We sell garden machines online and send them to the door by carrier. Owners of steep, bumpy gardens return our present robots, so we need a four-wheel-drive robotic lawn mower.

1. Volume is 20,000 a year. It is a middle-priced product: cost matters, but a return costs us more than a sound part.
2. It keeps lawns of up to 800 m² short by covering them every two days, in daylight and without a buried wire.
3. It cuts a strip at least 200 mm wide. The owner sets the height from a phone, from 25 to 60 mm.
4. It works on wet slopes of 35 degrees and crosses roots and edges 40 mm high. All four wheels keep pulling while one of them stands on such a root.
5. It turns round within a circle of 1.4 m and doesn't tear the turf.
6. It is at most 800 mm long, 600 wide and 350 high with its wheels turned any way, and at most 21 kg, so that one person can handle the carton.
7. It runs on our 20 V, 4 Ah plug-in pack (120 x 78 x 64 mm) for 40 minutes.
8. It charges by itself at our dock. The dock presses two sprung contacts, 80 mm apart and 152 mm above the ground, against the front, and gives 21 V at 4 A.
9. It meets IEC 60335-2-107. The blades stop within 2 seconds when the mower is lifted or its stop control is pressed, and a 12 mm finger can't reach them from the side. It notices whatever it touches with its front.
10. It is sealed to IP55.
11. It arrives ready to run, even if the carton travelled upside down. Blades, battery and tyres can be changed with common tools.

## Design

**What the slope and the root ask for**

At the 21 kg limit the mower weighs 206 N. A 35-degree slope takes 206 x sin 35 = 118 N, and rolling in grass, taken as a tenth of the wheel load, adds 17 N: 135 N in all. The wheels must also find a grip of at least 0.7 (tan 35) on wet grass, so none may hang in the air.

The rear wheels have a radius of 108 mm and 5 Nm each, the front ones 74 mm and 2.5 Nm. Rated pull is 2 x 5/0.108 + 2 x 2.5/0.074 = 160 N.

**Keeping four wheels down, and turning them**

| Choice | Option | Worked out | Result |
|---|---|---|---|
| Frame | One rigid body | A wheel on a root lifts another off the ground | Loses grip |
| | Two bodies on a lengthwise shaft | 40 mm over the 354 mm front track is 6.5 degrees; the stops allow 12 | Chosen |
| Turning | Wheels fixed, sides driven against each other | Dragging sideways takes 0.7 x 206 N x 0.243 m = 35 Nm; the wheels give 31 Nm rated | Tears turf |
| | Front wheels steered | At 70 degrees they roll round the middle of the rear axle | Chosen |
| Cutting height | Raise the whole mower | Lifts 206 N | Heavy |
| | Raise only the cutting unit | About 1.6 kg, 16 N | Chosen |

The front motors sit in the wheel hubs, because no ordinary shaft joint drives through 70 degrees. The rear wheels don't steer, so their gearmotors lie inside the rear body, with the battery low between them.

**The shaft between the bodies**

With half the weight on the rear axle and full grip in reverse, 103 N acts upward and 103 N backward at the ground. About the shaft, 172 mm up, that makes roughly 30 Nm. The stainless shaft is 25 mm outside at its bearings and 18 inside. At its rear seal groove, 24.2 mm across, the section modulus is 965 mm³, so the stress is about 31 MPa; even trebled by the groove's notch, it is under half the steel's yield of about 190 MPa. Two 6905 bearings 33 mm apart each take some 0.9 kN, well inside their static rating of about 4.3 kN. The bore passes a 7 mm power trunk and a 6 mm data trunk.

**Steering that also feels a lift**

Each wheel is centred under its steering axis, so drive thrust doesn't turn it. A front wheel carrying as much as a third of the weight, 69 N, scrubs on an arm of about 30 mm at full friction: 2.1 Nm. The gearmotor gives 1.25 Nm; through 19 and 50 teeth, less a tenth, that is 3 Nm at 90 degrees a second.

The hub motor's peak of 5 Nm is 68 N at the ground, 192 mm below the middle of the lower 6002 bearing: 13 Nm. Over 17 mm between bearings that is 0.8 kN, within their static rating of about 2.8 kN. The low roof keeps this span short.

The steering shaft slides 5 mm in its bearings. When the mower is lifted, the wheel falls and takes a magnet away from its sensor. If only the tail is lifted, the front wheels stay down, so the rear needs its own lift sensor, still to be worked out. The hub motor's lead runs through the shaft's 7 mm bore.

**A cutter that rides over humps**

Three blades swing on a disc and cut a 220 mm circle. The motor gives 0.3 Nm at 2,600 rpm, or 82 W. Each blade, about 3.1 g, pulls 0.0031 x 0.0925 x 272² = 21 N on its screw.

The cutting unit rests on a nut on an 8 x 1.25 screw, which locks itself and sets 20 to 70 mm. The unit can lift off the nut when its guard meets a hump. A push at the guard's rear rim acts 156 mm from the two rods that guide it. Plain sleeves 45 mm long would jam beyond 45/(2 x 0.2) = 112 mm, so ball bushings are used. All three rods are screwed at both ends, because the unit falls on their top plate when the mower is turned over.

The guard's 54 fingers reach 5 mm below the blades and leave slots of under 11 mm at their inner edge.

**Pieces for 20,000 a year**

| Pieces | Material | Process and what it asks |
|---|---|---|
| Tubs, rear rims, comb, blade guard | PP-GF30 | Injection-moulded; draft, hollow screw posts, slides for side holes |
| Front shell, rear lid, top and port covers, caps, nose, console, stop button | ASA | Injection-moulded; walls of 2.2 to 2.5 mm |
| Deck, bumper, mudguards, fenders, lead covers | PP | Injection-moulded |
| Towers, steering gears, motor bridges, motor cup, blade disc, drive plates, hatch | PA6-GF30 | Injection-moulded; bearing and bushing seats machined |
| Tyres | TPU | Injection-moulded in four tread segments |
| Lift nut | Acetal | Injection-moulded, tapped |
| Wheel arms, bearing housing, shaft bracket | A380 | Die-cast, then broached or bored |
| Steering and central shafts, lead screw | Stainless 303 | Turned |
| Pinions | 11SMnPb30 | Turned, hobbed |
| Blades; charging strips; lift plate | Stainless 420; brass C260; DX51D | Blanked from sheet |
| Gaskets | EPDM foam | Die-cut, squeezed from 2 to 1.3 mm |

Motors, bearings, ball bushings, bellows, satellite receiver, camera and vision computer are bought.

**Leads, assembly and service**

No lead hangs outside. Those of the shell and the rear lid have slack, so they plug in with the cover held above its seam.

The front tub comes first, with nose, central shaft, lift and steering towers. Boards and shell follow. The wheel arms go on after the shell, because their crowns hide the screws that tie it down. The rear body then slides on the shaft. Battery, guard, disc and blades come last.

A blade hangs on one screw, a front tyre is held by five and the battery hatch by six. A rear tyre snaps on its rim.

**Check against the brief**

| Need | Verdict |
|---|---|
| 1 Volume, price | Processes suit the volume; not costed, which must be done before release |
| 2 800 m² in two days | 0.51 m/s x 0.22 m gives 270 m² a charge; with half lost to overlap, six charges, about 12 hours, and more once the brakes shorten each run. To be tested, as is finding its way |
| 3 Strip and height | Sizes met: 220 mm; 20 to 70 mm. The phone's app, over the vision computer's Wi-Fi or Bluetooth, is still to be written |
| 4 Slope and roots | Rated pull is 160 N against 135, but uphill the front wheels carry less and may slip before they give their 68 N: the load on each axle has to be worked out, and from it the torque that the rear motors need. Roll met, 12 degrees against 6.5. Lowest fixed part is 54 mm up, with the cutter raised. Wet grip and climbing to be tested |
| 5 Turning | Met: 1.2 m circle. The wide bumper, its corners about 0.6 m ahead of the rear axle and 0.256 m out, makes it 1.3 m, to be checked once it is drawn; turf to be tested |
| 6 Size, mass | Met: 711 x 511 (wheels turned) x 307 mm; 18.5 kg by estimate, which leaves 2.5 kg for the brakes and the wide bumper |
| 7 40 minutes | 72 Wh/108 W = 40 minutes, with no margin, and only if the grass takes less than the blade motor's rated 82 W; long climbs will shorten it, for 35 degrees adds 118 N x 0.51 m/s = 60 W. Missed on steep lawns, and on level ones too once the brakes draw current; I ask the buyer: a pack of the same size with 3 Ah cells (two abreast, 6 Ah), or shorter runs? To be tested |
| 8 Dock | Met: strips centred 80 mm apart, 152 mm up; docking by itself to be tested |
| 9 Safety | Stopping time, lift sensing on steep slopes and probes to be tested. A lift of the tail alone is missed, and so, at the worst friction, is any lift on a slope of 25 to 35 degrees. Touch is missed in front of the wheels: the bumper is 243 mm wide. It must span the full 511 mm, ahead of the turned wheels, give way sideways too, as the front swings that way in a turn, and still turn within 1.4 m. Above its top edge, 127 mm up, a low rail meets the nose or the camera pod unfelt, so the front needs a touch sensor there too |
| 10 IP55 | To be tested |
| 11 Delivery, service | Met for blades, battery and front tyres; freeing the rear tyres' eight barbed tabs and carton drops to be tested |

All these weak spots stay open, the last two also until the IP55 test is passed after hard knocks, with an aged gasket:

- There is no mechanical brake, so a stopped mower may creep on a steep bank. All four wheel motors need spring-applied brakes; their torque and room have to be worked out, and their current shortens the run.
- Beyond 25 to 35 degrees of tilt, friction may hold a lifted wheel up. The tilt sensor can stop the blades only above the 35 degrees of a working slope, so a lift just below that may go unnoticed. The bearings of each steering shaft must stand 40 mm apart instead of 17, under tower caps 23 mm higher, which the height limit allows. That more than halves the side load that causes the friction, and moves the lower limit from 25 to about 43 degrees (2 x tan 25 = 0.93), to be tested. The steering gear rises with the upper bearing, some 4 mm into the roof of the shell's arm, so the room for the gear, its motor and their leads has to be worked out.
- Under a hard knock at a wheel, the seam at the steering towers may open by an estimated 0.6 mm of the gasket's 0.7. Foam that has set by more than the last 0.1 mm then leaks, so the towers need stiffer ties or the seam a thicker gasket.
- The rear motors leave no room for screws at the corners of the rear lid's wings, so ribs press the gasket there, less firmly; stiffer ribs or a clip at each corner must make up for it.

I haven't put any of these changes into the model that follows. The brakes, the lift sensing, the wide bumper, the touch sensor above it, the seams, the rear motors' torque, the phone's app, the costing and the buyer's answer on the pack hold up its release.

design.py (build123d, millimetres) builds the pieces and their assembly, and ends with product, the parts list, where each made piece names the folder of its shop programs. Its other words: bodies: what moves as one, the first standing still; joins: how the copies of a body hold; joints: a tree, each at 0 in the pose drawn; stops: copies that meet at the end of a range; couples: gears, screws, belts and cables; followers: pushed along until they touch; rolls: how it runs on the floor; springs: their two ends; cables: drawn only; order: each copy with the way it comes from, and how far; show: about six seconds of the product at work; along: threaded on before the wire is fixed; bends: pressed aside as the other moves; yearly: how many are made in a year; spec: the ratings, loads, sizes and flows of such a product; drives: what moves each axis; tools: tool points with their payload. Part 1 of 4:

FILE: design.py
"""Four-wheel-drive robotic lawn mower: two bodies on a central shaft, steered front wheels, a floating blade disc."""

import math
from collections import namedtuple
from functools import cache

from build123d import *

# x points forward from the rear axle, y to the left, z up from the lawn.
# Outlines run anticlockwise: a corner is (x, y, radius), a Round is a circle that the outline wraps (negative: a hollow).
Round = namedtuple("Round", "x y r")


def both(half):
    """An outline that is symmetric about the x axis, from its left half, front to rear."""
    return [*half, *(Round(p.x, -p.y, p.r) if isinstance(p, Round) else (p[0], -p[1], p[2]) for p in reversed(half))]


def pairs(*spots):
    """Each spot on the left and on the right."""
    return [(x, side * y, *rest) for x, y, *rest in spots for side in (1, -1)]


def polar(r, angle, x=0, y=0):
    return x + r * math.cos(math.radians(angle)), y + r * math.sin(math.radians(angle))


def rect(x0, x1, y0, y1, r):
    return [(x1, y0, r), (x1, y1, r), (x0, y1, r), (x0, y0, r)]


def lean(height, draft=1):
    return abs(height) * math.tan(math.radians(draft))


# Axes
WHEELBASE, STEER_Y = 486, 177
REAR_R, FRONT_R = 108, 74
REAR_FACE_Y = 233
ROLL_Z, ROLL_RANGE = 172, 12  # roll range
STEER_RANGE = 95  # to the stops, of which the controller uses 90
WHEEL_DROP = 5  # a front wheel falls so far when the mower is lifted
SPINDLE_X = 262
CUT_D, CUT_LOW, CUT_HIGH, CUT_SET = 220, 20, 70, 50
SINK = CUT_SET - CUT_HIGH  # the cutting unit is sized at its highest setting and stands this much lower
FLOAT = 6  # and it can ride up this much further

# Mouldings and their thread-forming screws
WALL, TUB_WALL = 2.5, 3
PILOT, CLEAR, BOSS = 3.4, 4.6, 8.6  # for 4.2 screws
SMALL_PILOT, SMALL_CLEAR, SMALL_BOSS = 2.3, 3.3, 6.2  # for 2.9 screws
WELL = 11
GASKET_GAP, GASKET_T, GASKET_W = 1.3, 2, 3  # closed-cell foam, squeezed by 35%
GROOVE_W, GROOVE_T = 2.1, 1.15  # for O-ring cord of 1.5
RECESS_T, SEAL_BORE, SMALL_SEAL_BORE = 0.75, 5, 3.5  # for O-rings of cord 1 round the 4.2 and 2.9 screws
SENSOR_D, SENSOR_L, LAMP_D, MAGNET_D, BOND = 8, 7, 16, 6, 0.15  # bought barrels, and their room for sealant
FLANGE_T, LIP_H, LIP_IN, LIP_T = 6, 4, 3.3, 2.2

# Steering towers: u runs outward along the arm, v across it
ARM_R, ARM_ANGLE, ARM_TOP, ARM_Z, ARM_SLOPE = 53, 45, 254, 245, 0.18
MODULE, WHEEL_TEETH, PINION_TEETH, GEAR_Z, GEAR_W = 1.25, 50, 19, 210, 8
PINION_HUB_R, PINION_HUB_L, PINION_SET_Z, PINION_BORE, PINION_FLAT = 8, 7, -3.5, 6.06, 2.53  # for a shaft of 6 with a flat
GEAR_HUB_TOP, LUG_R, LUG_HALF = 228, 18.5, 1.7  # the lug is the steering's stop
GEAR_PLAY = 0.1  # in the gear's plastic hub, so that the shaft drops through it by the wheel's weight
GEAR_CENTRES, STEER_CLIP_Z = MODULE * (WHEEL_TEETH + PINION_TEETH) / 2, GEAR_HUB_TOP + WHEEL_DROP
TOWER_R, TOWER_Z, TOWER_TOP, TIE_Z = 45, 186.5, 214, 191
TOWER_PCR, TOWER_ANGLES, TIE_PCR, TIE_ANGLES = 26, (70, 180, -70), 38, (35, 105, -105, -35)  # the ties clamp tower, tub and shell together
STEER_BEARINGS, TOWER_SEAL_D = (188, 205), 62  # 6002
CAP_SEAL_Z, CAP_SEAL_IN, CAP_PAD_Z = 258.5, 3, (241.5, 246.5)
CAP_RING_R, CAP_RING_Z, CAP_R, CAP_L, CAP_Z, CAP_SLOPE, CAP_BOSS_V = 35, 258, 25, 54, 274.5, 0.105, 27
CROWN_R, CROWN_Z, CROWN_TOP, CROWN_HUB_Z = 42, 158, 185.5, 177.5
LEG = [(38, -18, 4), (-38, -18, 4), (-38, -42, 8), (-19, -55, 8), (19, -55, 8), (38, -42, 8)]
LEG_SEATS = (-52.9, -56.6)  # faces for the axle's shoulder and washer
CHANNEL_X, CHANNEL_Y, CHANNEL_Z, LID_T, LEAD_COVER_SCREWS = 7, -44, 102, 2.2, [(28, 0), (-28, 0)]  # the covered way of the hub motor's lead
STEER_SHAFT_D, STEER_BORE, STEER_FLATS, STEER_SQUARE, STEER_THREAD = 15, 7, 12, 13, 12
STEER_FOOT, STEER_TOP, SLIDING = 170.5, 237, 0.03  # sliding: what comes off a shaft that slides in its bearings
BRIDGE_Z, BRIDGE_T, HOOD_R, HOOD_Z = 218.5, 3, 14.3, 239
BRIDGE_POSTS, ARM_RIBS = [(-54, 30), (-54, -30)], [(30, -118), (-30, -103)]  # a rib's v, and the u of its foot
STEER_MOTOR_D, STEER_GEARHEAD_L, STEER_MOTOR_L, STEER_MOTOR_OFFSET, STEER_MOTOR_PCR = 37, 26.5, 52, 7, 15.5  # 37 spur gearhead on a 36 x 25 motor
ZERO_U, DROP_U, DROP_MAGNET = -24.5, -9.7, (15, 24, 3)


def on_arm(u, v, side):
    """The place in plan of a point of the left (1) or right (-1) arm."""
    x, y = polar(u, ARM_ANGLE, *polar(v, ARM_ANGLE + 90, WHEELBASE, STEER_Y))
    return x, side * y


def on_arms(spots):
    return [on_arm(u, v, side) for side in (1, -1) for u, v in spots]


CAP_END = on_arm(-CAP_L, 0, 1)
TOWER_SCREWS, TIE_SCREWS = [polar(TOWER_PCR, a) for a in TOWER_ANGLES], [polar(TIE_PCR, a) for a in TIE_ANGLES]
CAP_SCREWS = pairs((0, CAP_BOSS_V))
STEER_MOTOR_HOLES = [polar(STEER_MOTOR_PCR, a, -STEER_MOTOR_OFFSET) for a in (30, 150, -150, -30)]  # from the output shaft

# Front body
SEAM, TUB_FLOOR, BELLY = 205, 132, 90
SHELL_Z, PAN_Z = SEAM + GASKET_GAP, SEAM - FLANGE_T
TUB_REAR, TUB_FRONT = 133, 500
ARM = [(504, 108, 10), Round(WHEELBASE, STEER_Y, ARM_R)]
FLANK = [(347, 134, 20), (181, 134, 12), (129, 90, 12)]
RIM = both(ARM + FLANK)
ARMS = both(ARM + [(365, 148.5, 6)])
TUB = both([(TUB_FRONT, 87, 12), (452, 87, 20), (418, 130, 20), (182.5, 130, 10), (TUB_REAR, 88, 10)])
KEEL = both([(TUB_FRONT - 1, 85, 12), (408, 85, 12)])
KEEL_SLOPE = [(404, 145), (440, BELLY)]
COVER = both([(502, 83, 12), Round(*CAP_END, -29.5), (415.5, 146, 4), (388, 167, 25), (180, 167, 16), (103, 93, 8)])
COVER_IN, COVER_LOW, ROOF_DROP = 2.8, 236, 5.6
CREST, SHOULDER, CORNER, HORN = (107, 108, 302), (350, 105, 294), (384, 167, 273), (502, 66, 266)
COVER_EDGE = {-1: [(98, 295.5, 0), (181, 260, 10), (352, 253, 8), (365, 261, 8), (520, 260, 0)],
              1: [(98, 295.5, 0), (181, 260, 10), (233, 238, 40), (337, 238, 12), (364, 261, 10), (520, 260, 0)]}
BAND_EDGE = {-1: [(98, 274, 0), (126, 261.5, 0), (147, 252, 20), (184, 248.5, 30), (297, 242, 25), (344, 201, 0)],
             1: [(98, 274, 0), (126, 261.5, 0), (185, 235, 30), (255, 201, 0)]}
SLOT_Y, GRIP_X, GRIP_Y = 72, 118, 55
ANTENNA_X, ANTENNA_R, ANTENNA_SEAT, ANTENNA_TOP = 219, 73, 296.5, 307
ANTENNA_SCREWS = [polar(57, 120 * k + 60, ANTENNA_X) for k in range(3)]
ANTENNA_BOSS_Z, PATCH_Z, PATCH_PCR, ANTENNA_SEAL_R = 290, 293, 36, 68  # the gasket runs outside the screws
ANTENNA_SEAL = rect(-ANTENNA_SEAL_R, ANTENNA_SEAL_R, -ANTENNA_SEAL_R, ANTENNA_SEAL_R, ANTENNA_SEAL_R)
RAIN = (143, 58, 294)
SHELL_SCREWS = pairs((166, 86), (300, 110), (462, 62))
ARM_SCREWS = pairs((390, 146))
COVER_SCREWS = pairs((205, 112, 284), (335, 100, 280), (440, 40, 263))
POD_X, POD_Y, POD_Z, POD_VENT_PITCH, LENS_Z, CAMERA_X = 483, 48, 213, 23, 227, 520
POD_ROWS = [(POD_X, POD_Y, POD_Z, 274, 7), (493, 47.7, 213.3, 273.5, 7), (534, 46.6, 214.5, 261.5, 7), (541, 46.3, 239, 259.5, 7), (554, 45.8, 244, 255.8, 5), (557.5, 44, 248, 253.5, 2.5)]
POD_SCREWS = [(33, 225), (-33, 225)]
CAMERA_SCREWS = [(15, LENS_Z), (-15, LENS_Z)]

# Nose and bumper: outlines are (y, z)
NOSE_X, NOSE_FRONT, NOSE_STEP, DOCK_X = TUB_FRONT + 0.3, 578, 553, 568
STRIP_Y, STRIP_Z, STRIP_L, STRIP_W, STRIP_T, STRIP_PITCH = 40, 152, 48, 14, 0.76, 36
NOSE_SCREWS = [(side * STRIP_Y, STRIP_Z, TUB_FRONT - lean(PAN_Z - STRIP_Z)) for side in (1, -1)]  # and the x of the tub there
EAR_SCREWS, EAR_W = pairs((487, 62)), 16  # two ears of the nose reach under the keel
NOSE_SPOT, NOSE_CABLE_Z, VENT_Z, STRIP_LEAD_Y = 0.5, 168, 186, 29
NOSE_WAYS = [polar(4, 90 * k) for k in range(4)]  # in the grommet: left strip, headlight, right strip, bumper sensor
BUMPER_X, BUMPER_SEAM, BUMPER_FRONT, BUMPER_Y, BUMPER_Z, BUMPER_H = 562, 569, 597, 121, 107, 40
BUMPER_TAB = (555, 110, 30)  # behind each end: x, y and height
BUMPER_PIN_Y, BUMPER_BOSS_X, BUMPER_STOP_X, BUMPER_MAGNET_X, BUMPER_TRAVEL = 60, 575, 535, 568.5, BUMPER_X - NOSE_STEP

# Deck
DECK_LOW, DECK_LIP, DECK_SHOULDER, DECK_TOP, DECK_CHAMFER = 64, 78, 133.5, 157.5, 28
DECK = both([(405, 95, 160), (352, 236.5, 48), (130, 236.5, 32)])
DECK_HEM = both([(409.5, 96, 160), (355, 241, 52), (117, 241, 5), (126, 196, 30)])
ARCH, ARCH_RIM = [(-176, 50, 0), (176, 50, 0), (142, 116, 30), (-142, 116, 30)], 12  # (y, z) of the opening in front; the hem runs on round it
NEST = both([(430, 131, 8), (182, 131, 10), (132, 88.5, 8), (100, 88.5, 8)])
BLOCKS, BLOCK_W, BLOCK_TOP = (214, 253, 292), 23, 182
DECK_SCREWS = pairs((200, 95), (340, 100))
COMB_SCREWS = pairs((388, 50))
COMB_Z, COMB_TIP, COMB_PITCH = 107, 67, 14  # no finger passes between the teeth
MUDGUARD = [(434, 208, 1), (325, 208, 2), (325, 137, 2), (347.5, 137, 6), (434, 205, 1)]
MUDGUARD_TOP = [(320, 157, 0), (370, SEAM + 0.8, 4), (450, SEAM + 0.8, 0)]
MUDGUARD_SCREWS = [(346, 150), (336, 177)]

CUP_R, CUP_Z, CUP_TOP, EAR_Z = 38, 94, 209, 205
SLEEVE_Z, BUSHING = 190, (8, 15, 45)  # LM8LUU
SLEEVE_TOP = SLEEVE_Z + BUSHING[2]
RODS, ROD_D, ROD_Z, ROD_TOP, ROD_BOSS_Z, ROD_THREAD = [(32, 46), (32, -46), (80, 0)], BUSHING[0], 121, SLEEVE_TOP + FLOAT, 139, 10
LEAD_X, LEAD_D, LEAD_PITCH, LEAD_Z, LEAD_THREAD, LEAD_TOP, LEAD_SET_Z = 58, 8, 1.25, 126, (141, 210), 238.7, 233.5
LIFT_PLATE_T, NUT_H, HOME, HOME_TOP = 1.9, 15, (27.5, -11), 212  # home: the magnet on the nut, from the lead screw
LIFT_BOX, LIFT_BOX_H, LIFT_MOTOR_HOLES = rect(-16, 16, -31, 15, 3), 22, [(x, y) for x in (9, -9) for y in (9, -24)]  # worm gearbox 46 x 32, from its output shaft
LIFT_CAN_D, LIFT_CAN_L = 24.4, 43  # a 370 motor with its encoder
CUP_HOLE_R, CUFF_R, CUFF_H, CUFF_T, BELLOWS_R, BELLOWS_FOLDS = 40.5, 43.5, 8, 3, 49, 6
CUFF_LIP_R, CUFF_LIP_T, CUFF_LIP_ROOM = 34.8, 1.5, 1.2  # the guard's screws clamp this lip of the bellows under the cup
GUARD_R, GUARD_Z, GUARD_FINGERS, GUARD_LOW = 124, CUP_Z - CUFF_LIP_ROOM - 3, 54, CUT_HIGH - 5  # no finger passes between its fingers
GUARD_SCREWS = [polar(32.5, 90 * k) for k in range(4)]
DISC_INSERT, BUMPER_INSERT = (4, 5.6, 8.1), (5, 6.4, 9.5)  # heat-set inserts: thread, hole, length
BLADE_MOTOR_D, BLADE_MOTOR_L, BLADE_MOTOR_PCR, BLADE_MOTOR_SEAL_D = 57, 85, 19, 48
HUB_Z, HUB_FLANGE_Z, HUB_TOP, HUB_PCR, HUB_SET_Z = 72, 85, 90, 16, 78
BLADES, BLADE_L, BLADE_W, BLADE_T, BLADE_EYE, BLADE_HOLE, BLADE_BEVEL = 3, 35, 18, 0.76, 9, 6.3, 20
BLADE_PCR, DISC_R, DISC_Z = CUT_D / 2 - BLADE_L + BLADE_EYE, 95, CUT_HIGH + 1.3

MAIN_BOARD, MAIN_Z, MAIN_SCREWS = (354, 436, -80, 80), 158, pairs((360, 74), (400, 74)) + [(380, 0)]
POWER_BOARD, POWER_Z, POWER_SCREWS = (-78, 30, -40, 40), 165, pairs((-72, 34), (24, 34))
PANEL_BOARD, PANEL_Z, PANEL_SCREWS = (-62, 26, -38, 38), 248.8, pairs((-56, 32), (20, 32))
COMPUTER, COMPUTER_Z, COMPUTER_SCREWS = (444, 490, -42, 42), 101, pairs((450, 37), (484, 37))
BOARD_T, PLUG_H = 1.6, 10
MAIN_PLUGS = {"power": (362, 55), "blade": (362, 27), "rain": (361, 7.5), "receiver": (361, -2.5), "lift": (361, -25), "data": (361, -53),
              "left zero": (380, 75), "left drop": (413, 75), "left hub": (429, 67), "left steering": (429, 47), "charge": (428, 28), "computer": (429, 7),
              "bumper": (429, -11), "headlight": (429, -25), "right steering": (429, -47), "right hub": (429, -67), "right drop": (413, -75), "right zero": (380, -75)}
POWER_PLUGS = {"battery": (-6, 31), "power": (22, 16), "data": (23, -14), "left motor": (-42, 34), "right motor": (-42, -34), "stop": (-2, -33), "panel": (-71, 14), "lamp": (-71, -14), "thermistor": (-17, -33)}
PANEL_PLUG = (-46, 0)

# Body joint; only its red collar shows
SHAFT_D, SHAFT_BORE, SHAFT_MIDDLE_D, SHAFT_X = 25, 18, 28, (56, 103, 142, 196)
HOUSING_X, HOUSING_R, HOUSING_SCREWS = (58, 108), 25.5, pairs((70, 34), (97, 34))
HOUSING_DOWELS, DOWEL_D, DOWEL_H = HOUSING_SCREWS[2:], 6.9, 2  # collars on two posts centre the housing on the seal's bore
ROLL_BEARINGS, ROLL_BEARING = (61, 94), (25, 42, 9)  # 6905
BRACKET_X, BRACKET_R, BRACKET_SCREWS, FOOT_T = (SHAFT_X[2], 192), 17, pairs((149, 26), (167, 26), (185, 26)), 5
ROLL_RINGS = [(114.6, 24.2, 4), (132.5, 25, 2.65)]  # place, root and width of the grooves for O-rings 24 x 3 and 25 x 2
COLLAR_R, COLLAR_X = 44, (119.6, 128.4)
PEG_PCR, PEG_R = 33, 6
PEG_ANGLE = ROLL_RANGE + 2 * math.degrees(math.asin(PEG_R / PEG_PCR))
FRONT_PEGS = [polar(PEG_PCR, a + k * PEG_ANGLE) for a in (0, 180) for k in (1, -1)]

# Rear body
REAR_SEAM, REAR_FLOOR, REAR_FRONT, WING_Y = 198, 76, 115, 157
LID_Z, REAR_PAN_Z, WING_TOP, LID_SHOULDER, LID_TOP = REAR_SEAM + GASKET_GAP, REAR_SEAM - FLANGE_T, 206, 232, 242
TAIL = [(-82, 104, 10), (-114, 68, 10)]
WING = [(REAR_FRONT + 4, WING_Y + 4, 20), (-38, WING_Y + 4, 12)]
REAR_RIM = both(WING + [(-38, 104, 0)] + TAIL)
LID = both([(REAR_FRONT + 4, 104, 10)] + TAIL)
REAR_TUB = both([(REAR_FRONT, WING_Y, 16), (-34, WING_Y, 8), (-34, 84, 8), (-92, 84, 16)])
REAR_SLOPE = [(66, REAR_FLOOR), (122, 154)]
LID_SCREWS, LID_SEAT = pairs((-99.5, 45), (-58, 90), (92, 78)), 219
FENDER_SCREWS = [(45, 141), (84, 128)]
BEAM_X, BEAM_Z = -27, 196  # a beam across the lid joins its rearmost ribs
WING_RIBS, WING_RIB_Z = [(BEAM_X, 66), (12, 80), (103, 88)], 180  # under the lid: each rib's x and the y of its root, and their lower edge
LID_WINDOWS = [rect(-56, BEAM_X - 6, -34, 34, 6), rect(BEAM_X + 6, 72, -34, 34, 6)]  # under the console, for the panel's plug and the stop switch
CONSOLE, CONSOLE_TOP, CONSOLE_WALL = [(79, -53, 3), (79, 53, 3), (-78, 53, 18), (-78, -53, 18)], 260.5, 2.2
CONSOLE_SCREWS = pairs((-50, 45), (26, 44))
PANEL, PANEL_T = rect(-65, 30, -44, 44, 12), 0.25
KEYS, DISPLAY_X = [(-27, 24), (-27, 0), (-27, -24)], 1
DISPLAY = rect(DISPLAY_X - 11, DISPLAY_X + 11, -27, 27, 2)
STOP_X, STOP_L, STOP_W, STOP_TOP, STOP_FLOOR, STOP_TRAVEL = 55, 40, 76, 271, 251, 5
STOP_GUIDE_Z, STOP_GUIDE_TOP, STOP_GUIDE_D, STOP_STEM_D, STOP_STEM_Y = STOP_FLOOR - CONSOLE_WALL, 256, 12.4, 7.6, 22
STOP_UNDER, BOOT_T = STOP_TOP - 2.2, 0.8
PORT, PORT_PAD, PORT_SCREWS = rect(22, 74, 56, 75, 7), rect(28, 68, 58.5, 72.5, 4), [(29, 65.5), (67, 65.5)]
PORT_SEAL, PORT_WINDOW = rect(35, 61, 58.5, 72.5, 3), rect(37, 59, 61, 70, 3)
FENDER = [(-37, 226, 6), (-37, 182, 4), (60, 108, 20), (103, 108, 4), (101, 188, 12), (59, 223, 30), (18, 231, 30), (-26, 231, 10)]
CHEEK_X, CHEEK_Y, CHEEK_SCREW = 48, 156.5, (57, 215)  # the fender's inner wall, and the x and z of the screw in it
FENDER_ARC, FENDER_LIP = [(-45, 248.5), (5, 255), (110, 216)], 11
BRUSH_X, BRUSH_Y, BRUSH_HALF, BRUSH_Z, BRUSH_SCREWS = (-24, 16), 207, 24, 241, [(-14, 13), (-14, -13)]
PLATE_ANGLE, PLATE_L, PLATE_R, PLATE_Y, PLATE_T = 40, 100, (33, 43), (161.6, 173), 3.5
PLATE_SCREWS = pairs((26, 22), (88, 20))
DRIVE_Y, DRIVE_D, DRIVE_L, DRIVE_PCR, DRIVE_HEX, DRIVE_END = PLATE_Y[1] - PLATE_T, 42, 112, 17.5, 14, 214
BATTERY, BATTERY_Z, BAY_TOP = rect(-78, 42, -39, 39, 6), (78, 142), 150  # for a plug-in pack of ten 18650 cells
HATCH_SCREWS, CONTACT_SCREWS = pairs((-74, 53), (-18, 53), (38, 53)), pairs((0, 18))
BATTERY_PAD, BATTERY_PAD_T, BATTERY_PAD_Y = rect(-48, 12, -4, 4, 2), 5, 28
LAMP_Z, LAMP_SEAL_T, SEAL_ROOM = 176, 1, 2.7

# Wheels, about their own axes: z points outboard
TYRE_W, TYRE_R, RIM_R, REAR_STUDS, STUD_ROWS = 55, 101, 84, 16, 6
TYRE_BORE_R, RIM_FACE, RIM_W = RIM_R - 2.2, 0.4, 52  # the tyre is stretched on
TYRE_TABS, TAB_R = 8, (85.2, 90)  # they snap through the rim's flange
HUBCAP_R, HUBCAP_Z, CLIP_X, CLIP_Y = 50.5, -6, 36, 12
DRUM_R, DRUM_Z, FRONT_STUDS, TREAD_HALF, TREAD_R = 54, (-30, 35), 11, 33, 67
FRONT_CAP_R, FRONT_CAP_Z, FRONT_CAP_PCR, FRONT_CAP_SEAT, FRONT_CAP_SCREWS = 48.5, 41, 50, 43.5, 5


# ---------------------------------------------------------------- features


def corners(outline, inset=0):
    """For each corner of an outline that is moved inward by inset: where its arc begins, its middle, and where it ends."""
    lines = []
    for a, b in zip(outline, outline[1:] + outline[:1]):
        ra, rb = (p.r if isinstance(p, Round) else 0 for p in (a, b))
        heading = math.atan2(b[1] - a[1], b[0] - a[0]) - math.asin((rb - ra) / math.dist(a[:2], b[:2]))
        left = Vector(-math.sin(heading), math.cos(heading))
        lines.append((heading, left, left.dot(Vector(*a[:2])) - ra + inset))
    out = []
    for p, (h0, n0, d0), (h1, n1, d1) in zip(outline, lines[-1:] + lines[:-1], lines):
        turn = (h1 - h0 + math.pi) % math.tau - math.pi
        if isinstance(p, Round):
            turn, r, centre = (turn % math.tau if p.r > 0 else -(-turn % math.tau)), p.r - inset, Vector(p.x, p.y)
        elif not p[2] and not inset:
            r, centre = 0, Vector(*p[:2])
        else:
            r = math.copysign(max(p[2] - math.copysign(1, turn) * inset, 0.6), turn) if p[2] else 0
            det = n0.X * n1.Y - n0.Y * n1.X
            centre = Vector((d0 + r) * n1.Y - (d1 + r) * n0.Y, (d1 + r) * n0.X - (d0 + r) * n1.X) / det
        out.append((centre - n0 * r, centre - Vector(-math.sin(h0 + turn / 2), math.cos(h0 + turn / 2)) * r, centre - n1 * r))
    return out


def contour(outline, z=0, inset=0):
    """The closed wire of an outline at height z."""
    spots = [[p + Vector(0, 0, z) for p in arc] for arc in corners([p if len(p) > 2 else (*p, 0) for p in outline], inset)]
    edges = []
    for (a, middle, b), (c, *_) in zip(spots, spots[1:] + spots[:1]):
        edges += [Edge.make_three_point_arc(a, middle, b)] if (b - a).length > 1e-6 else []
        edges += [Edge.make_line(b, c)] if (c - b).length > 1e-6 else []
    return Wire(edges)


def Lofted(sections, on=Plane.XY, mode=Mode.ADD):
    """A ruled body through sections (outline, z, inset)."""
    return BasePartObject(Solid.make_loft([contour(*s) for s in sections], ruled=True).moved(on.location), mode=mode)


def Drafted(outline, z0, z1, draft=1, inset=0, past=0, on=Plane.XY, mode=Mode.ADD):
    """The outline at z0, leaning in toward z1 by the draft; past runs it on beyond z0."""
    slope, way = math.tan(math.radians(draft)), math.copysign(1, z1 - z0)
    return Lofted([(outline, z0 - way * past, inset - slope * past), (outline, z1, inset + slope * abs(z1 - z0))], on, mode)


def Straight(outline, z0, z1, inset=0, on=Plane.XY, mode=Mode.ADD):
    return BasePartObject(Solid.extrude(Face(contour(outline, z0, inset)), (0, 0, z1 - z0)).moved(on.location), mode=mode)


def Across(profile, y0=-300, y1=300, inset=0, mode=Mode.ADD):
    """A side profile (x, z) drawn through from y0 to y1."""
    return Straight(profile, -y0, -y1, inset, Plane.XZ, mode)


def under(line, floor=0):
    """The side profile below a line that runs from rear to front."""
    return [(line[0][0], floor), (line[-1][0], floor), *reversed(line)]


def Turned(profile, on=Plane.XY, mode=Mode.ADD):
    """A profile (r, z) revolved about z."""
    return BasePartObject(Solid.revolve(Face(contour(profile).moved(Plane.XZ.location)), 360, Axis.Z).moved(on.location), mode=mode)


def Post(d, z0, z1, draft=0.5, on=Plane.XY, mode=Mode.ADD):
    """A round post, d across at z0, that grows toward z1 by the draft."""
    return Turned([(0, z0), (d / 2, z0), (d / 2 + math.copysign(lean(z1 - z0, draft), draft), z1), (0, z1)], on, mode)


def Bore(d, z0, z1, draft=0, on=Plane.XY):
    return Post(d, z0, z1, draft, on, Mode.SUBTRACT)


def Ring(bore, d, z0, z1, on=Plane.XY, mode=Mode.ADD):
    return Turned([(bore / 2, z0), (d / 2, z0), (d / 2, z1), (bore / 2, z1)], on, mode)


def Pilot(z0, z1, d=PILOT, on=Plane.XY):
    """A cored pilot hole for a thread-forming screw, with a lead-in at its mouth z0."""
    way = math.copysign(1, z1 - z0)
    return Turned([(0, z0 - way), (d / 2 + 0.5, z0 - way), (d / 2 + 0.4, z0), (d / 2 + 0.05, z0 + 0.6 * way), (d / 2 + 0.05 - lean(z1 - z0, 0.5), z1), (0, z1)], on, Mode.SUBTRACT)


def TappedHole(d, drill, z, thread, depth):
    """A blind hole, upward from a face at z, that ends in the drill's point."""
    return Turned([(0, z - 1), (d / 2, z - 1), (d / 2, z + thread), (drill / 2, z + thread), (drill / 2, z + depth), (0, z + depth + 0.3 * drill)], mode=Mode.SUBTRACT)


def Seat(d, z0, z1, land=6, on=Plane.XY):
    """A cored bore that grips over its land at z0 and opens toward z1."""
    way, flare = math.copysign(1, z1 - z0), lean(abs(z1 - z0) - land, 2)
    return Turned([(0, z0), (d / 2, z0), (d / 2, z0 + land * way), (d / 2 + flare, z1), (0, z1)], on, Mode.SUBTRACT)


def Flared(d, z0, z1, flare, on=Plane.XY):
    """A guide for a pin that opens along x toward z1, so that what the pin carries can rock."""
    return Lofted([([Round(half, 0, r), Round(-half, 0, r)], z, 0) for z, half, r in ((z0, 0.2, d / 2), (z1, flare, d / 2 + lean(z1 - z0, 0.6)))], on, Mode.SUBTRACT)


def Groove(bore, z):
    """The groove in a face at z for an O-ring of that bore."""
    return Ring(bore + 1.5 - GROOVE_W, bore + 1.5 + GROOVE_W, z - GROOVE_T, z + 1, mode=Mode.SUBTRACT)


def Recess(bore, z):
    """The recess round a screw's hole, in a face at z, for an O-ring of that bore; the boss that is screwed down covers it."""
    return Bore(bore + 2.3, z - RECESS_T, z + 1, 2)


def Tower(z0, z1, on=Plane.XY, mode=Mode.ADD):
    """A screw boss at z0 on a hollow foot that runs to z1; TowerCore hollows it from z1."""
    way = math.copysign(1, z1 - z0)
    return Turned([(0, z0), (BOSS / 2, z0), (BOSS / 2 + 0.2, z0 + 14 * way), (6.3, z0 + 17 * way), (6.3 + lean(z1 - z0, 0.7), z1), (0, z1)], on, mode)


def TowerCore(z0, z1, on=Plane.XY):
    return Bore(8.2, z0 + math.copysign(19, z1 - z0), z1, 0.7, on)


def Roof(facets, drop=0, mode=Mode.INTERSECT):
    """All that lies under some flat facets, each through three points, lowered by drop."""
    block = Solid.make_box(900, 700, 330, Plane((-200, -350, 20)))
    for a, b, c in ([Vector(p) for p in facet] for facet in facets):
        normal = (b - a).cross(c - a)
        block = block.split(Plane(a - Vector(0, 0, drop), z_dir=normal if normal.Z > 0 else -normal), Keep.BOTTOM)
    return BasePartObject(block, mode=mode)


def flipped(points):
    return [(x, -y, z) for x, y, z in points]


COVER_FACETS = [[CREST, SHOULDER, *flipped([SHOULDER])], [SHOULDER, HORN, *flipped([SHOULDER])],
                *(f(facet) for facet in ([CREST, SHOULDER, CORNER], [SHOULDER, CORNER, HORN]) for f in (list, flipped))]
ARM_FACETS = [[(0, 0, ARM_TOP), (1, 0, ARM_TOP), (0, 1, ARM_TOP)],
              *([(*on_arm(u, v, side), ARM_Z - ARM_SLOPE * u) for u, v in ((0, 0), (10, 0), (0, 10))] for side in (1, -1))]
OBLONG = [Round(0, 0, CAP_R), Round(-CAP_L, 0, CAP_R)]


def arm_frame(side):
    return Pos(WHEELBASE, side * STEER_Y) * Rot(0, 0, side * ARM_ANGLE)


def band(path, t):
    """The outline of a wall t thick that lies to the left of an open path."""
    sharp = [(x, y, 0) for x, y, _ in path]
    square = [(*polar(20, math.degrees(math.atan2(b[1] - a[1], b[0] - a[0])) + 90, *p[:2]), 0) for a, b, p in ((path[-2], path[-1], path[-1]), (path[0], path[1], path[0]))]
    inner = [c[0] for c in corners(sharp + square, t)[:len(path)]]
    way = [math.copysign(1, (b[0] - a[0]) * (c[1] - b[1]) - (b[1] - a[1]) * (c[0] - b[0])) for a, b, c in zip(path[-1:] + path, path, path[1:] + path[:1])]
    return path + [(p.X, p.Y, r and r - w * t) for p, (*_, r), w in zip(inner, path, way)][::-1]


def round_top(builder, z, radius):
    """Blends the edges of the faces that lie wholly above z with the walls below them."""
    tops = [f for f in builder.faces() if f.bounding_box().min.Z > z and f.normal_at().Z > 0.5]
    edges = [e for f in tops for e in f.edges()]
    fillet([e for e in edges if edges.count(e) == 1], radius)


def Teeth(teeth, z0, z1, backlash):
    """An involute spur wheel of 20 degrees with a tooth on +x."""
    pitch = MODULE * teeth / 2
    base, root, tip = pitch * math.cos(math.radians(20)), pitch - 1.25 * MODULE, pitch + MODULE
    involute = lambda r: math.tan(math.acos(min(base / r, 1))) - math.acos(min(base / r, 1))
    half = lambda r: math.degrees((math.pi * MODULE / 2 - backlash) / (2 * pitch) + involute(pitch) - involute(r))
    start, edges = max(base, root), []
    for k in range(teeth):
        at = lambda r, side, step=0: (*polar(r, (k + step) * 360 / teeth + side * half(r)), z0)
        for side in (-1, 1):
            edges.append(Edge.make_three_point_arc(at(start, side), at((2 * start + tip) / 3, side), at(tip, side)))
            edges += [Edge.make_line(at(root, side), at(start, side))] if root < start else []
        edges += [Edge.make_three_point_arc(at(tip, -1), at(tip, 0), at(tip, 1)), Edge.make_three_point_arc(at(root, 1), at(root, 0, 0.5), at(root, -1, 1))]
    return BasePartObject(Solid.extrude(Face(Wire(edges)), (0, 0, z1 - z0)))


def Flats(d, across, z0, z1, on=Plane.XY, mode=Mode.ADD):
    """A round bar with two flats square to x."""
    bar = Solid.make_cylinder(d / 2, z1 - z0, Plane((0, 0, z0))) & Solid.make_box(across, 2 * d, z1 - z0 + 2, Plane((-across / 2, -d, z0 - 1)))
    return BasePartObject(bar.solid().moved(on.location), mode=mode)


def hexagon(across):
    return [polar(across / math.sqrt(3), 60 * k) for k in range(6)]


def facing(at, way):
    """The plane at a point whose z points that way."""
    return Plane(at, x_dir=(0, 1, 0) if way[0] else (1, 0, 0), z_dir=way)


def along_x(y, z):
    """Sizes along z of this plane are the product's x."""
    return facing((0, y, z), (1, 0, 0))


def along_y(x, z, side):
    """Sizes along z of this plane are distances from the middle toward that side."""
    return facing((x, 0, z), (0, side, 0))


def Tub(rim, seam, inside=False):
    """The flange of a tub, with the lip that locates its gasket and its cover; or the room in them."""
    floor = seam - FLANGE_T
    if inside:
        return Drafted(rim, seam + LIP_H, floor + TUB_WALL, 1, LIP_IN + LIP_T, past=1)
    Drafted(rim, seam, floor, 2)
    return Drafted(rim, seam, seam + LIP_H, 2, LIP_IN, past=1)


def gasket(outline, z, inset=0):
    with BuildPart() as ring:
        Straight(outline, z, z + GASKET_T, inset)
        Straight(outline, z, z + GASKET_T, inset + GASKET_W, mode=Mode.SUBTRACT)
    return ring.part


# ---------------------------------------------------------------- front body


def at_spindle(spots):
    return [(SPINDLE_X + x, y) for x, y in spots]


def keel_profile():
    return [(*KEEL_SLOPE[1], 12), (520, BELLY), (520, 160), (KEEL_SLOPE[0][0], 160), KEEL_SLOPE[0]]


@cache
def front_tub_blank():
    """The tub as its two mould halves form it."""
    with BuildPart() as tub:
        Tub(RIM, SEAM)
        Drafted(TUB, PAN_Z, TUB_FLOOR, past=1)
        with BuildPart():
            Drafted(KEEL, PAN_Z, BELLY - 5)
            Across(keel_profile(), mode=Mode.INTERSECT)
        with Locations(*at_spindle(RODS)):
            Post(13, ROD_Z - TUB_WALL, TUB_FLOOR + 1, 1)
        with Locations((SPINDLE_X + LEAD_X, 0)):
            Post(12, LEAD_Z - TUB_WALL, TUB_FLOOR + 1, 1)
        with Locations((SPINDLE_X, 0)):  # collar for the bellows
            Post(2 * CUFF_R, TUB_FLOOR - CUFF_H, TUB_FLOOR + 1, 0.6)
        with BuildPart(mode=Mode.SUBTRACT):
            Tub(RIM, SEAM, inside=True)
            Drafted(TUB, PAN_Z, TUB_FLOOR + TUB_WALL, inset=TUB_WALL, past=4)
            with BuildPart():
                Drafted(KEEL, PAN_Z, BELLY - 5, inset=TUB_WALL)
                Across(keel_profile(), inset=TUB_WALL, mode=Mode.INTERSECT)
            with Locations(*SHELL_SCREWS):
                Post(WELL + 2 * WALL, SHELL_Z, BELLY, 0.6, mode=Mode.SUBTRACT)
            with Locations(*BRACKET_SCREWS):
                Tower(ROLL_Z, TUB_FLOOR, mode=Mode.SUBTRACT)
            with Locations(*DECK_SCREWS, *COMB_SCREWS):
                Bore(BOSS, TUB_FLOOR + 17, TUB_FLOOR, 1)
            with Locations(*EAR_SCREWS):
                Bore(BOSS, BELLY + 17, BELLY, 1)
            with Locations(*MAIN_SCREWS):
                Bore(SMALL_BOSS, MAIN_Z, TUB_FLOOR, 0.6)
            with Locations(*COMPUTER_SCREWS):
                Bore(SMALL_BOSS, COMPUTER_Z, BELLY, 1)
            with Locations(*at_spindle(RODS + [(LEAD_X, 0)])):
                Bore(13, ROD_BOSS_Z, TUB_FLOOR, 1)
            with Locations((SPINDLE_X, 0)):
                Bore(2 * CUFF_R, ROD_BOSS_Z + 3, TUB_FLOOR, 1)
            with BuildPart(mode=Mode.SUBTRACT):  # ribs that seat the shaft's bracket and spread its moment
                for _, y in BRACKET_SCREWS[:2]:
                    Drafted(rect(TUB_REAR + 1, SPINDLE_X - 33, y - 1, y + 1, 0), ROLL_Z + 1, TUB_FLOOR, -0.6)
                Across(under([(TUB_REAR - 1, ROLL_Z), (BRACKET_X[1] + 1, ROLL_Z), (SPINDLE_X - 32, ROD_BOSS_Z - 2)], 100), mode=Mode.INTERSECT)
        # posts that stand above the rim
        with Locations(*ARM_SCREWS, *on_arms(TIE_SCREWS)):
            Post(BOSS, SHELL_Z, PAN_Z + 1, 1)
        with Locations(*on_arms(BRIDGE_POSTS)):
            Post(BOSS, BRIDGE_Z, PAN_Z + 1, 0.6)
        with BuildPart():  # ribs from the towers over the tub's wall and down to its floor
            for side in (1, -1):
                for v, foot in ARM_RIBS:
                    Lofted([(rect(foot + 11, -18, -0.9, 0.9, 0), BRIDGE_Z - 1, 0), (rect(foot, -16, -1.7, 1.7, 0), TUB_FLOOR + 1, 0)], Plane(arm_frame(side) * Pos(0, side * v)))
            with BuildPart(mode=Mode.SUBTRACT):
                Straight(RIM, BELLY, PAN_Z + 1)
                Drafted(TUB, PAN_Z, TUB_FLOOR, inset=1.5, past=3, mode=Mode.SUBTRACT)
        # holes
        with Locations(*SHELL_SCREWS):
            Bore(WELL, SHELL_Z - TUB_WALL, BELLY - 1, 0.6)
        with Locations(*SHELL_SCREWS, *ARM_SCREWS, *on_arms(TOWER_SCREWS + TIE_SCREWS)):
            Bore(CLEAR, PAN_Z - 1, SHELL_Z + 1, 0.5)
        with Locations(*on_arms([(0, 0)])):
            Bore(40, PAN_Z + TUB_WALL + 1, PAN_Z - 1, 1)
        with Locations(*on_arms(BRIDGE_POSTS)):
            Pilot(BRIDGE_Z, PAN_Z + TUB_WALL)
        with Locations(*BRACKET_SCREWS):
            TowerCore(ROLL_Z, TUB_FLOOR - 1)
            Pilot(ROLL_Z, ROLL_Z - 16)
        with Locations(*DECK_SCREWS, *COMB_SCREWS):
            Pilot(TUB_FLOOR, TUB_FLOOR + 15)
        with Locations(*EAR_SCREWS):
            Pilot(BELLY, BELLY + 15)
        with Locations(*MAIN_SCREWS):
            Pilot(MAIN_Z, TUB_FLOOR + TUB_WALL, SMALL_PILOT)
        with Locations(*COMPUTER_SCREWS):
            Pilot(COMPUTER_Z, BELLY + 2, SMALL_PILOT)
        with Locations(*at_spindle(RODS)):
            Turned([(0, ROD_Z), (ROD_D / 2 - 0.04, ROD_Z), (ROD_D / 2 - 0.04, ROD_BOSS_Z - 0.6), (ROD_D / 2 + 1.5, ROD_BOSS_Z + 1), (0, ROD_BOSS_Z + 1)], mode=Mode.SUBTRACT)
            Bore(4.4, ROD_Z - TUB_WALL - 1, ROD_Z + 1, 0.5)  # a screw from below keeps each rod in when the mower lies on its back
        with Locations((SPINDLE_X + LEAD_X, 0)):
            Seat(6.25, LEAD_Z, ROD_BOSS_Z + 1, 7)
        with Locations((SPINDLE_X, 0)):
            Bore(2 * CUP_HOLE_R, TUB_FLOOR - CUFF_H - 1, ROD_BOSS_Z + 4, 0.6)
    return tub.part


def Peg(x0, x1, y, z):
    """A hollow roll stop from the wall at x0 to its tip at x1."""
    way, on = math.copysign(1, x1 - x0), along_x(y, ROLL_Z + z)
    Post(2 * PEG_R - 0.06, x1, x0, 0.5, on)
    Post(2 * PEG_R + 3.6, x0 + 5.5 * way, x0, 1, on)
    Bore(7, x0 + 3 * way, x1 + way, 0.5, on)


def front_tub_spigots():
    """What the rear slide forms on the tub: the roll stops and the seal's spigot."""
    with BuildPart() as spigots:
        for y, z in FRONT_PEGS:
            Peg(TUB_REAR + 2, COLLAR_X[0] + 1, y, z)
        Post(35, TUB_REAR - 3.5, TUB_REAR + 2, 1, along_x(0, ROLL_Z))
    return spigots.part


def SealCore(d, x0, mouth):
    """The core of a bore for the central shaft's O-ring, d across at x0, with a lead-in at its mouth."""
    way, r = math.copysign(1, mouth - x0), d / 2 + lean(mouth - x0, 0.5)
    return Turned([(0, x0), (d / 2, x0), (r, mouth - way), (r + 1.2, mouth + way), (r + 2, mouth + 90 * way), (0, mouth + 90 * way)], along_x(0, ROLL_Z))


def front_tub_pins():
    """The holes that the rear and the front slide core."""
    with BuildPart() as rear:
        SealCore(SHAFT_MIDDLE_D + 0.12, TUB_REAR + 4.5, TUB_REAR - 3.5)  # centres the shaft until its bracket is screwed tight
    with BuildPart() as front:
        for y, z, x in NOSE_SCREWS:
            Post(CLEAR, x - 4.5, 620, 0.5, along_x(y, z))
            Post(BOSS + 2, x - NOSE_SPOT, 620, 1, along_x(y, z))
        Post(16, TUB_FRONT - 5, 620, 1, along_x(0, NOSE_CABLE_Z))
        Post(8, TUB_FRONT - 5, 620, 1, along_x(0, VENT_Z))
    return rear.part, front.part


def make_front_tub():
    with BuildPart() as tub:
        add(front_tub_blank())
        add(front_tub_spigots())
        add(front_tub_pins(), mode=Mode.SUBTRACT)
    return tub.part


def make_front_gasket():
    return gasket(RIM, SEAM)


@cache
def front_shell_blank():
    recess = rect(POD_X - 0.3, 600, -POD_Y - 1, POD_Y + 1, 1.5)
    grip = rect(60, GRIP_X, -GRIP_Y, GRIP_Y, 6)
    flank = [(386, 165.3, 0), *FLANK]
    flank += [(x, -y, r) for x, y, r in reversed(flank)]
    with BuildPart() as shell:
        Drafted(COVER, SHELL_Z, 305, inset=COVER_IN)
        Roof(COVER_FACETS, ROOF_DROP)
        with BuildPart() as arms:
            Drafted(ARMS, SHELL_Z, ARM_TOP + 5)
            Roof(ARM_FACETS)
            round_top(arms, SHELL_Z + 5, 2)
        with Locations((ANTENNA_X, 0)):
            Post(2 * ANTENNA_R - 7, ANTENNA_SEAT, 285, 2)
        with BuildPart():  # rims keep the rain that runs under the cover out of the wells
            with Locations(*[p[:2] for p in COVER_SCREWS]):
                Post(WELL + 2 * WALL, 305, 255, 0.6)
            with Locations(*SHELL_SCREWS, *ARM_SCREWS):
                Post(WELL + 4, 305, 255, 0.6)
            Roof(COVER_FACETS, ROOF_DROP - 2)
        with Locations(*on_arms(CAP_SCREWS)):
            Post(10.4, CAP_PAD_Z[1], CAP_PAD_Z[0] + 2, 1)
        for side in (1, -1):  # a collar under each tower cap, with a shoulder for its sealing ring
            Drafted(OBLONG, CAP_SEAL_Z - 1, ARM_Z - 12, -1, CAP_SEAL_IN - 0.3, on=Plane(arm_frame(side)))
            Drafted(OBLONG, CAP_SEAL_Z + 4, CAP_SEAL_Z - 2, -0.6, CAP_SEAL_IN + 0.85, on=Plane(arm_frame(side)))
        Drafted(recess, POD_Z - 0.5, 300, -1, mode=Mode.SUBTRACT)
        Drafted(grip, 260, 305, -1, mode=Mode.SUBTRACT)
        with BuildPart(mode=Mode.SUBTRACT):
            Drafted(COVER, SHELL_Z, 305, inset=COVER_IN + WALL, past=1)
            Roof(COVER_FACETS, ROOF_DROP + WALL)
            with BuildPart():
                Drafted(ARMS, SHELL_Z, ARM_TOP + 5, inset=WALL, past=1)
                Roof(ARM_FACETS, WALL)
            with Locations((ANTENNA_X, 0)):
                Post(2 * (ANTENNA_R - WALL) - 7, ANTENNA_SEAT - WALL, 283, 2)
            Drafted(recess, POD_Z - 0.5 - WALL, 300, -1, -WALL, mode=Mode.SUBTRACT)
            Drafted(grip, 260, 305, -1, -WALL, past=60, mode=Mode.SUBTRACT)
            Drafted(band(flank, 2.2), SHELL_Z, 300, -0.5, mode=Mode.SUBTRACT)
            for side in (1, -1):  # blunts the wedge between the flank and the band
                Drafted([(x, side * y) for x, y in ((383, 162.8), (377.4, 162.8), (377.4, 157.6))][::side], SHELL_Z, 300, -0.5, mode=Mode.SUBTRACT)
            with Locations(*SHELL_SCREWS, *ARM_SCREWS):
                Tower(SHELL_Z, 300, mode=Mode.SUBTRACT)
            with Locations(*on_arms(CAP_SCREWS)):
                Bore(9, CAP_PAD_Z[0], ARM_TOP, 1)
            with Locations(*on_arms(TIE_SCREWS)):
                Bore(BOSS - 0.4, SHELL_Z, ARM_TOP, 0.5)
            with Locations(*(arm_frame(side) * Rot(0, 0, a) for side in (1, -1) for a in TIE_ANGLES)):  # webs from those bosses to the wall
                Drafted(rect(TIE_PCR, ARM_R + 3, -0.7, 0.7, 0), SEAM + LIP_H + 1, ARM_TOP, -0.6, mode=Mode.SUBTRACT)
            for x, y, z in COVER_SCREWS + [(*p, ANTENNA_BOSS_Z) for p in ANTENNA_SCREWS] + [RAIN]:
                with Locations((x, y)):
                    Bore(WELL + 2 * WALL + 8 * ((x, y, z) == RAIN), z - WALL, 305, 2)
        # the band's lower edge rises toward the rear, higher on the right
        with BuildPart(mode=Mode.SUBTRACT):
            for side, edge in BAND_EDGE.items():
                Across(under(edge, 150), 0, side * 200)
            Straight(both([(360, 140, 0), (179, 140, 0), (124, 93, 0)]), 100, 300, mode=Mode.SUBTRACT)
        for side in (1, -1):
            Drafted(OBLONG, ARM_Z - 12, CAP_SEAL_Z + 5, 0.6, 5.4, on=Plane(arm_frame(side)), mode=Mode.SUBTRACT)
        with Locations(*SHELL_SCREWS, *ARM_SCREWS):
            TowerCore(SHELL_Z, 305)
            Pilot(SHELL_Z, SHELL_Z + 16.5)
        for u, v in TIE_SCREWS:
            with Locations(*on_arms([(u, v)])):
                Pilot(SHELL_Z, ARM_Z - ARM_SLOPE * u - WALL - 1)
        with Locations(*on_arms(CAP_SCREWS)):
            Bore(SMALL_CLEAR, CAP_PAD_Z[0] - 1, CAP_PAD_Z[1], 0.5)
            Recess(SMALL_SEAL_BORE, CAP_PAD_Z[1])
        for x, y, z in COVER_SCREWS + [(*p, ANTENNA_BOSS_Z) for p in ANTENNA_SCREWS]:
            with Locations((x, y)):
                Bore(WELL, z, 305, 2)
                Bore(CLEAR, z - WALL - 1, z + 1, 0.5)
        for x, y, z in COVER_SCREWS:
            with Locations((x, y)):
                Recess(SEAL_BORE, z)
        with Locations(RAIN[:2]):
            Bore(WELL + 8, RAIN[2], 305, 2)
            Bore(SENSOR_D + BOND, RAIN[2] - WALL - 1, RAIN[2] + 1)
        with Locations((ANTENNA_X, 0)):
            Bore(88, ANTENNA_SEAT - WALL - 1, ANTENNA_SEAT + 1, 1)
    return shell.part


def front_shell_pins():
    with BuildPart() as pins:
        for y, z in POD_SCREWS:
            Post(CLEAR, POD_X - 4, 620, 0.5, along_x(y, z))
            Post(BOSS + 2, POD_X - 0.8, 620, 0.5, along_x(y, z))
        Post(14, POD_X - 4.2, 620, 0.5, along_x(0, LENS_Z))
    return pins.part


def make_front_shell():
    with BuildPart() as shell:
        add(front_shell_blank())
        add(front_shell_pins(), mode=Mode.SUBTRACT)
    return shell.part


def make_top_cover():
    with BuildPart() as cover:
        Drafted(COVER, COVER_LOW, 305)
        Roof(COVER_FACETS)
        round_top(cover, COVER_LOW + 5, 2)
        with BuildPart(mode=Mode.SUBTRACT):
            Drafted(COVER, COVER_LOW, 305, inset=WALL, past=1)
            Roof(COVER_FACETS, WALL)
            for x, y, z in COVER_SCREWS:
                with Locations((x, y)):
                    Bore(BOSS, z, 305, 1)
        for side, edge in COVER_EDGE.items():
            Across(under(edge, 200), 0, side * 200, mode=Mode.SUBTRACT)
        Drafted([Round(ANTENNA_X, 0, ANTENNA_R + 2), (60, SLOT_Y - 1, 0), (60, 1 - SLOT_Y, 0)], 285, 305, -2, mode=Mode.SUBTRACT)
        Drafted(rect(POD_X - 1, 520, -POD_Y - 2, POD_Y + 2, 5), 255, 280, -2, mode=Mode.SUBTRACT)
        for x, y, z in COVER_SCREWS:
            with Locations((x, y)):
                Pilot(z, z + 11.3)
    return cover.part

def make_antenna_cap():
    r, rim, top = ANTENNA_R, ANTENNA_SEAT - 0.4, ANTENNA_TOP
    with BuildPart() as cap:
        Turned([(0, rim), (r, rim), (r - 0.3, rim + 6, 2), (40, top, 180), (0, top)])
        Turned([(0, rim - 1), (r - 2.2, rim - 1), (r - 2.4, rim + 4), (40, top - 2.2, 180), (0, top - 2.2)], mode=Mode.SUBTRACT)
        seal, rib = ANTENNA_SEAL_R - GASKET_W / 2, ANTENNA_SEAT + GASKET_GAP  # a rib presses the gasket
        Turned([(seal - 0.7, rib), (seal + 0.7, rib), (seal + 0.8, rim + 5.5), (seal - 0.8, rim + 5.5)])
        with Locations(*[(x - ANTENNA_X, y) for x, y in ANTENNA_SCREWS]):
            Post(BOSS, ANTENNA_BOSS_Z, top - 3.4, 1)
            Pilot(ANTENNA_BOSS_Z, ANTENNA_BOSS_Z + 11.5)
        with PolarLocations(PATCH_PCR, 3):
            Post(SMALL_BOSS, PATCH_Z, top - 1.5, 1)
            Pilot(PATCH_Z, PATCH_Z + 11, SMALL_PILOT)
    return cap.part


def make_antenna_gasket():
    return gasket(ANTENNA_SEAL, ANTENNA_SEAT)


def make_tower_cap():
    top = [[(u, v, CAP_Z - CAP_SLOPE * u) for u, v in ((0, 0), (10, 0), (0, 10))]]
    seat = [ARM_FACETS[0], [(u, v, ARM_Z - ARM_SLOPE * u) for u, v in ((0, 0), (10, 0), (0, 10))]]
    low = ARM_Z - 10
    with BuildPart() as cap:
        Drafted(OBLONG, CAP_RING_Z, 290, past=CAP_RING_Z - low)
        Roof(top)
        round_top(cap, CAP_RING_Z, 1.5)
        Turned([(0, low), (CAP_RING_R + 0.4, low), (CAP_RING_R, CAP_RING_Z, 3.5), (0, CAP_RING_Z)])
        with BuildPart(mode=Mode.SUBTRACT):
            Drafted(OBLONG, CAP_RING_Z, 290, inset=2.2, past=CAP_RING_Z - low + 1)
            Roof(top, 2.2)
            Turned([(0, low - 1), (CAP_RING_R - 1.8, low - 1), (CAP_RING_R - 2.2, CAP_RING_Z - 2.2, 1.3), (0, CAP_RING_Z - 2.2)])
            with Locations(*CAP_SCREWS):
                Bore(SMALL_BOSS + 0.8, CAP_PAD_Z[1], CAP_RING_Z, 0.5)
            with BuildPart(mode=Mode.SUBTRACT):  # ribs that hold the seal down
                with Locations((0, 0), (-20, 0), (-40, 0)):
                    Drafted(rect(-0.6, 0.6, -30, 30, 0), CAP_SEAL_Z + 1.2, 290, -0.6)
                Drafted(OBLONG, CAP_RING_Z, 291, inset=CAP_SEAL_IN + 0.5, mode=Mode.SUBTRACT)
        Roof(seat, mode=Mode.SUBTRACT)
        with Locations(*CAP_SCREWS):
            Pilot(CAP_PAD_Z[1], CAP_RING_Z - 2.5, SMALL_PILOT)
    return cap.part


def make_camera_pod():
    rows = lambda rows, t: [(rect(-y, y, z0, z1, r), x, t) for x, y, z0, z1, r in rows]
    room = [(POD_X - 1, *POD_ROWS[0][1:]), POD_ROWS[1], (532, 46.6, 214.5, 262, 7), (539, 46.3, 239, 260, 7), (552.5, 45.8, 244.2, 256.2, 5)]
    with BuildPart() as pod:
        Lofted(rows(POD_ROWS, 0), Plane.YZ)
        with BuildPart(mode=Mode.SUBTRACT):
            Lofted(rows(room, 2.2), Plane.YZ)
            for y, z in CAMERA_SCREWS:
                Bore(SMALL_BOSS, CAMERA_X, 545, 1, along_x(y, z))
            for y, z in POD_SCREWS:
                Tower(POD_X - 0.8, 545, along_x(y, z), Mode.SUBTRACT)
        for y, z in POD_SCREWS:
            Post(BOSS - 0.1, POD_X - 0.8, POD_X + 1, 0.5, along_x(y, z))
            TowerCore(POD_X - 0.8, 550, along_x(y, z))
            Pilot(POD_X - 0.8, POD_X + 15, on=along_x(y, z))
        for y, z in CAMERA_SCREWS:
            Pilot(CAMERA_X, CAMERA_X + 14, SMALL_PILOT, along_x(y, z))
        Bore(14.4, 528, 545, 1, along_x(0, LENS_Z))
        for y in (-POD_VENT_PITCH, 0, POD_VENT_PITCH):
            Drafted(rect(y - 5, y + 5, 266, 282, 2), POD_X - 1, POD_X + 16, 6, on=Plane.YZ, mode=Mode.SUBTRACT)
        for side in (1, -1):  # a notch in each cheek, under the visor
            Drafted(rect(*sorted((side * 45.8, side * 50)), 230, 241, 0), 529, 560, -0.6, on=Plane.YZ, mode=Mode.SUBTRACT)
    return pod.part


@cache
def nose_blank():
    def body(t):
        with BuildPart() as solid:
            Drafted(rect(-85, 85, 131, 198, 10), NOSE_X, NOSE_FRONT - t, inset=t, past=t, on=Plane.YZ)
            Across([(480, 100), (600, 100), (600, 134), (542, 208), (480, 208)], inset=t, mode=Mode.INTERSECT)
            Drafted(rect(-94, 94, 129.5, 162, 4), NOSE_X, 565 - t, inset=t, past=t, on=Plane.YZ)
            Drafted(rect(-80, 80, 93, 145, 10), NOSE_X, NOSE_STEP - t, inset=t, past=t, on=Plane.YZ)
            Drafted(rect(-70, 70, 139, 210, 5), DOCK_X - t, 600, -2, -t, on=Plane.YZ, mode=Mode.SUBTRACT)
        return solid.part
    strip_screws = [(side * STRIP_Y + k * STRIP_PITCH / 2, STRIP_Z) for side in (1, -1) for k in (1, -1)]
    with BuildPart() as nose:
        add(body(0))
        with BuildPart(mode=Mode.SUBTRACT):
            add(body(WALL))
            for y, z, x in NOSE_SCREWS:
                Tower(x - NOSE_SPOT, 580, along_x(y, z), Mode.SUBTRACT)
            for y, z in strip_screws:
                Bore(SMALL_BOSS, DOCK_X - 11, DOCK_X, 1, along_x(y, z))
            for y in (BUMPER_PIN_Y, -BUMPER_PIN_Y):  # webbed to the floor: the bumper is also the handle
                Bore(13, BUMPER_STOP_X, NOSE_STEP, 1, along_x(y, BUMPER_Z))
                Drafted(rect(y - 1, y + 1, 90, BUMPER_Z, 0), BUMPER_STOP_X + 1, NOSE_STEP, -0.6, on=Plane.YZ, mode=Mode.SUBTRACT)
            Bore(12.5, NOSE_STEP - SENSOR_L, NOSE_STEP, 1, along_x(0, BUMPER_Z))
            Bore(20.5, DOCK_X - 7, DOCK_X, 1, along_x(0, STRIP_Z))
        for x, y in EAR_SCREWS:
            ear = lambda z0, z1: rect(y - EAR_W / 2, y + EAR_W / 2, z0, z1, 0)
            Drafted(ear(BELLY - 3, BELLY + 0.1), NOSE_X, x - 6, 0.5, on=Plane.YZ)
            Lofted([(ear(BELLY - 3, BELLY + 5), NOSE_X, 0), (ear(BELLY - 2.5, BELLY + 5), NOSE_X + 3, 0.05), (ear(BELLY + 3.4, BELLY + 5), NOSE_X + 5, 0.1)], Plane.YZ)
        for y, z, x in NOSE_SCREWS:
            Post(BOSS - 0.1, x - NOSE_SPOT, NOSE_X + 1, 0.5, along_x(y, z))
            TowerCore(x - NOSE_SPOT, 580, along_x(y, z))
            Pilot(x - NOSE_SPOT, x + 15.5, on=along_x(y, z))
        for y, z in strip_screws:
            Pilot(DOCK_X, DOCK_X - 9.6, SMALL_PILOT, along_x(y, z))
        for side in (1, -1):
            Flared(6.3, NOSE_STEP + 1, BUMPER_STOP_X - 1, 1.4, along_x(side * BUMPER_PIN_Y, BUMPER_Z))
            Bore(3, DOCK_X - 4, DOCK_X + 1, 0.5, along_x(side * STRIP_LEAD_Y, STRIP_Z))
        Bore(SENSOR_D + BOND, NOSE_STEP + 1, NOSE_STEP - SENSOR_L - 1, on=along_x(0, BUMPER_Z))
        Bore(LAMP_D + BOND, DOCK_X + 1, DOCK_X - 8, on=along_x(0, STRIP_Z))
    return nose.part


def nose_pins():
    with BuildPart() as pins:
        with Locations(*EAR_SCREWS):
            Post(CLEAR, BELLY + 1, BELLY - 3, 0.5)
            Post(BOSS + 1, BELLY - WALL, 20, 0.5)
    return pins.part


def make_nose():
    with BuildPart() as nose:
        add(nose_blank())
        add(nose_pins(), mode=Mode.SUBTRACT)
    return nose.part


STRIP = rect(-STRIP_L / 2, STRIP_L / 2, -STRIP_W / 2, STRIP_W / 2, 2)


def make_charging_strip():
    with BuildPart() as strip:
        Straight(STRIP, 0, STRIP_T)
        with GridLocations(STRIP_PITCH, 0, 2, 1):
            Bore(SMALL_CLEAR, -1, 2)
    return strip.part
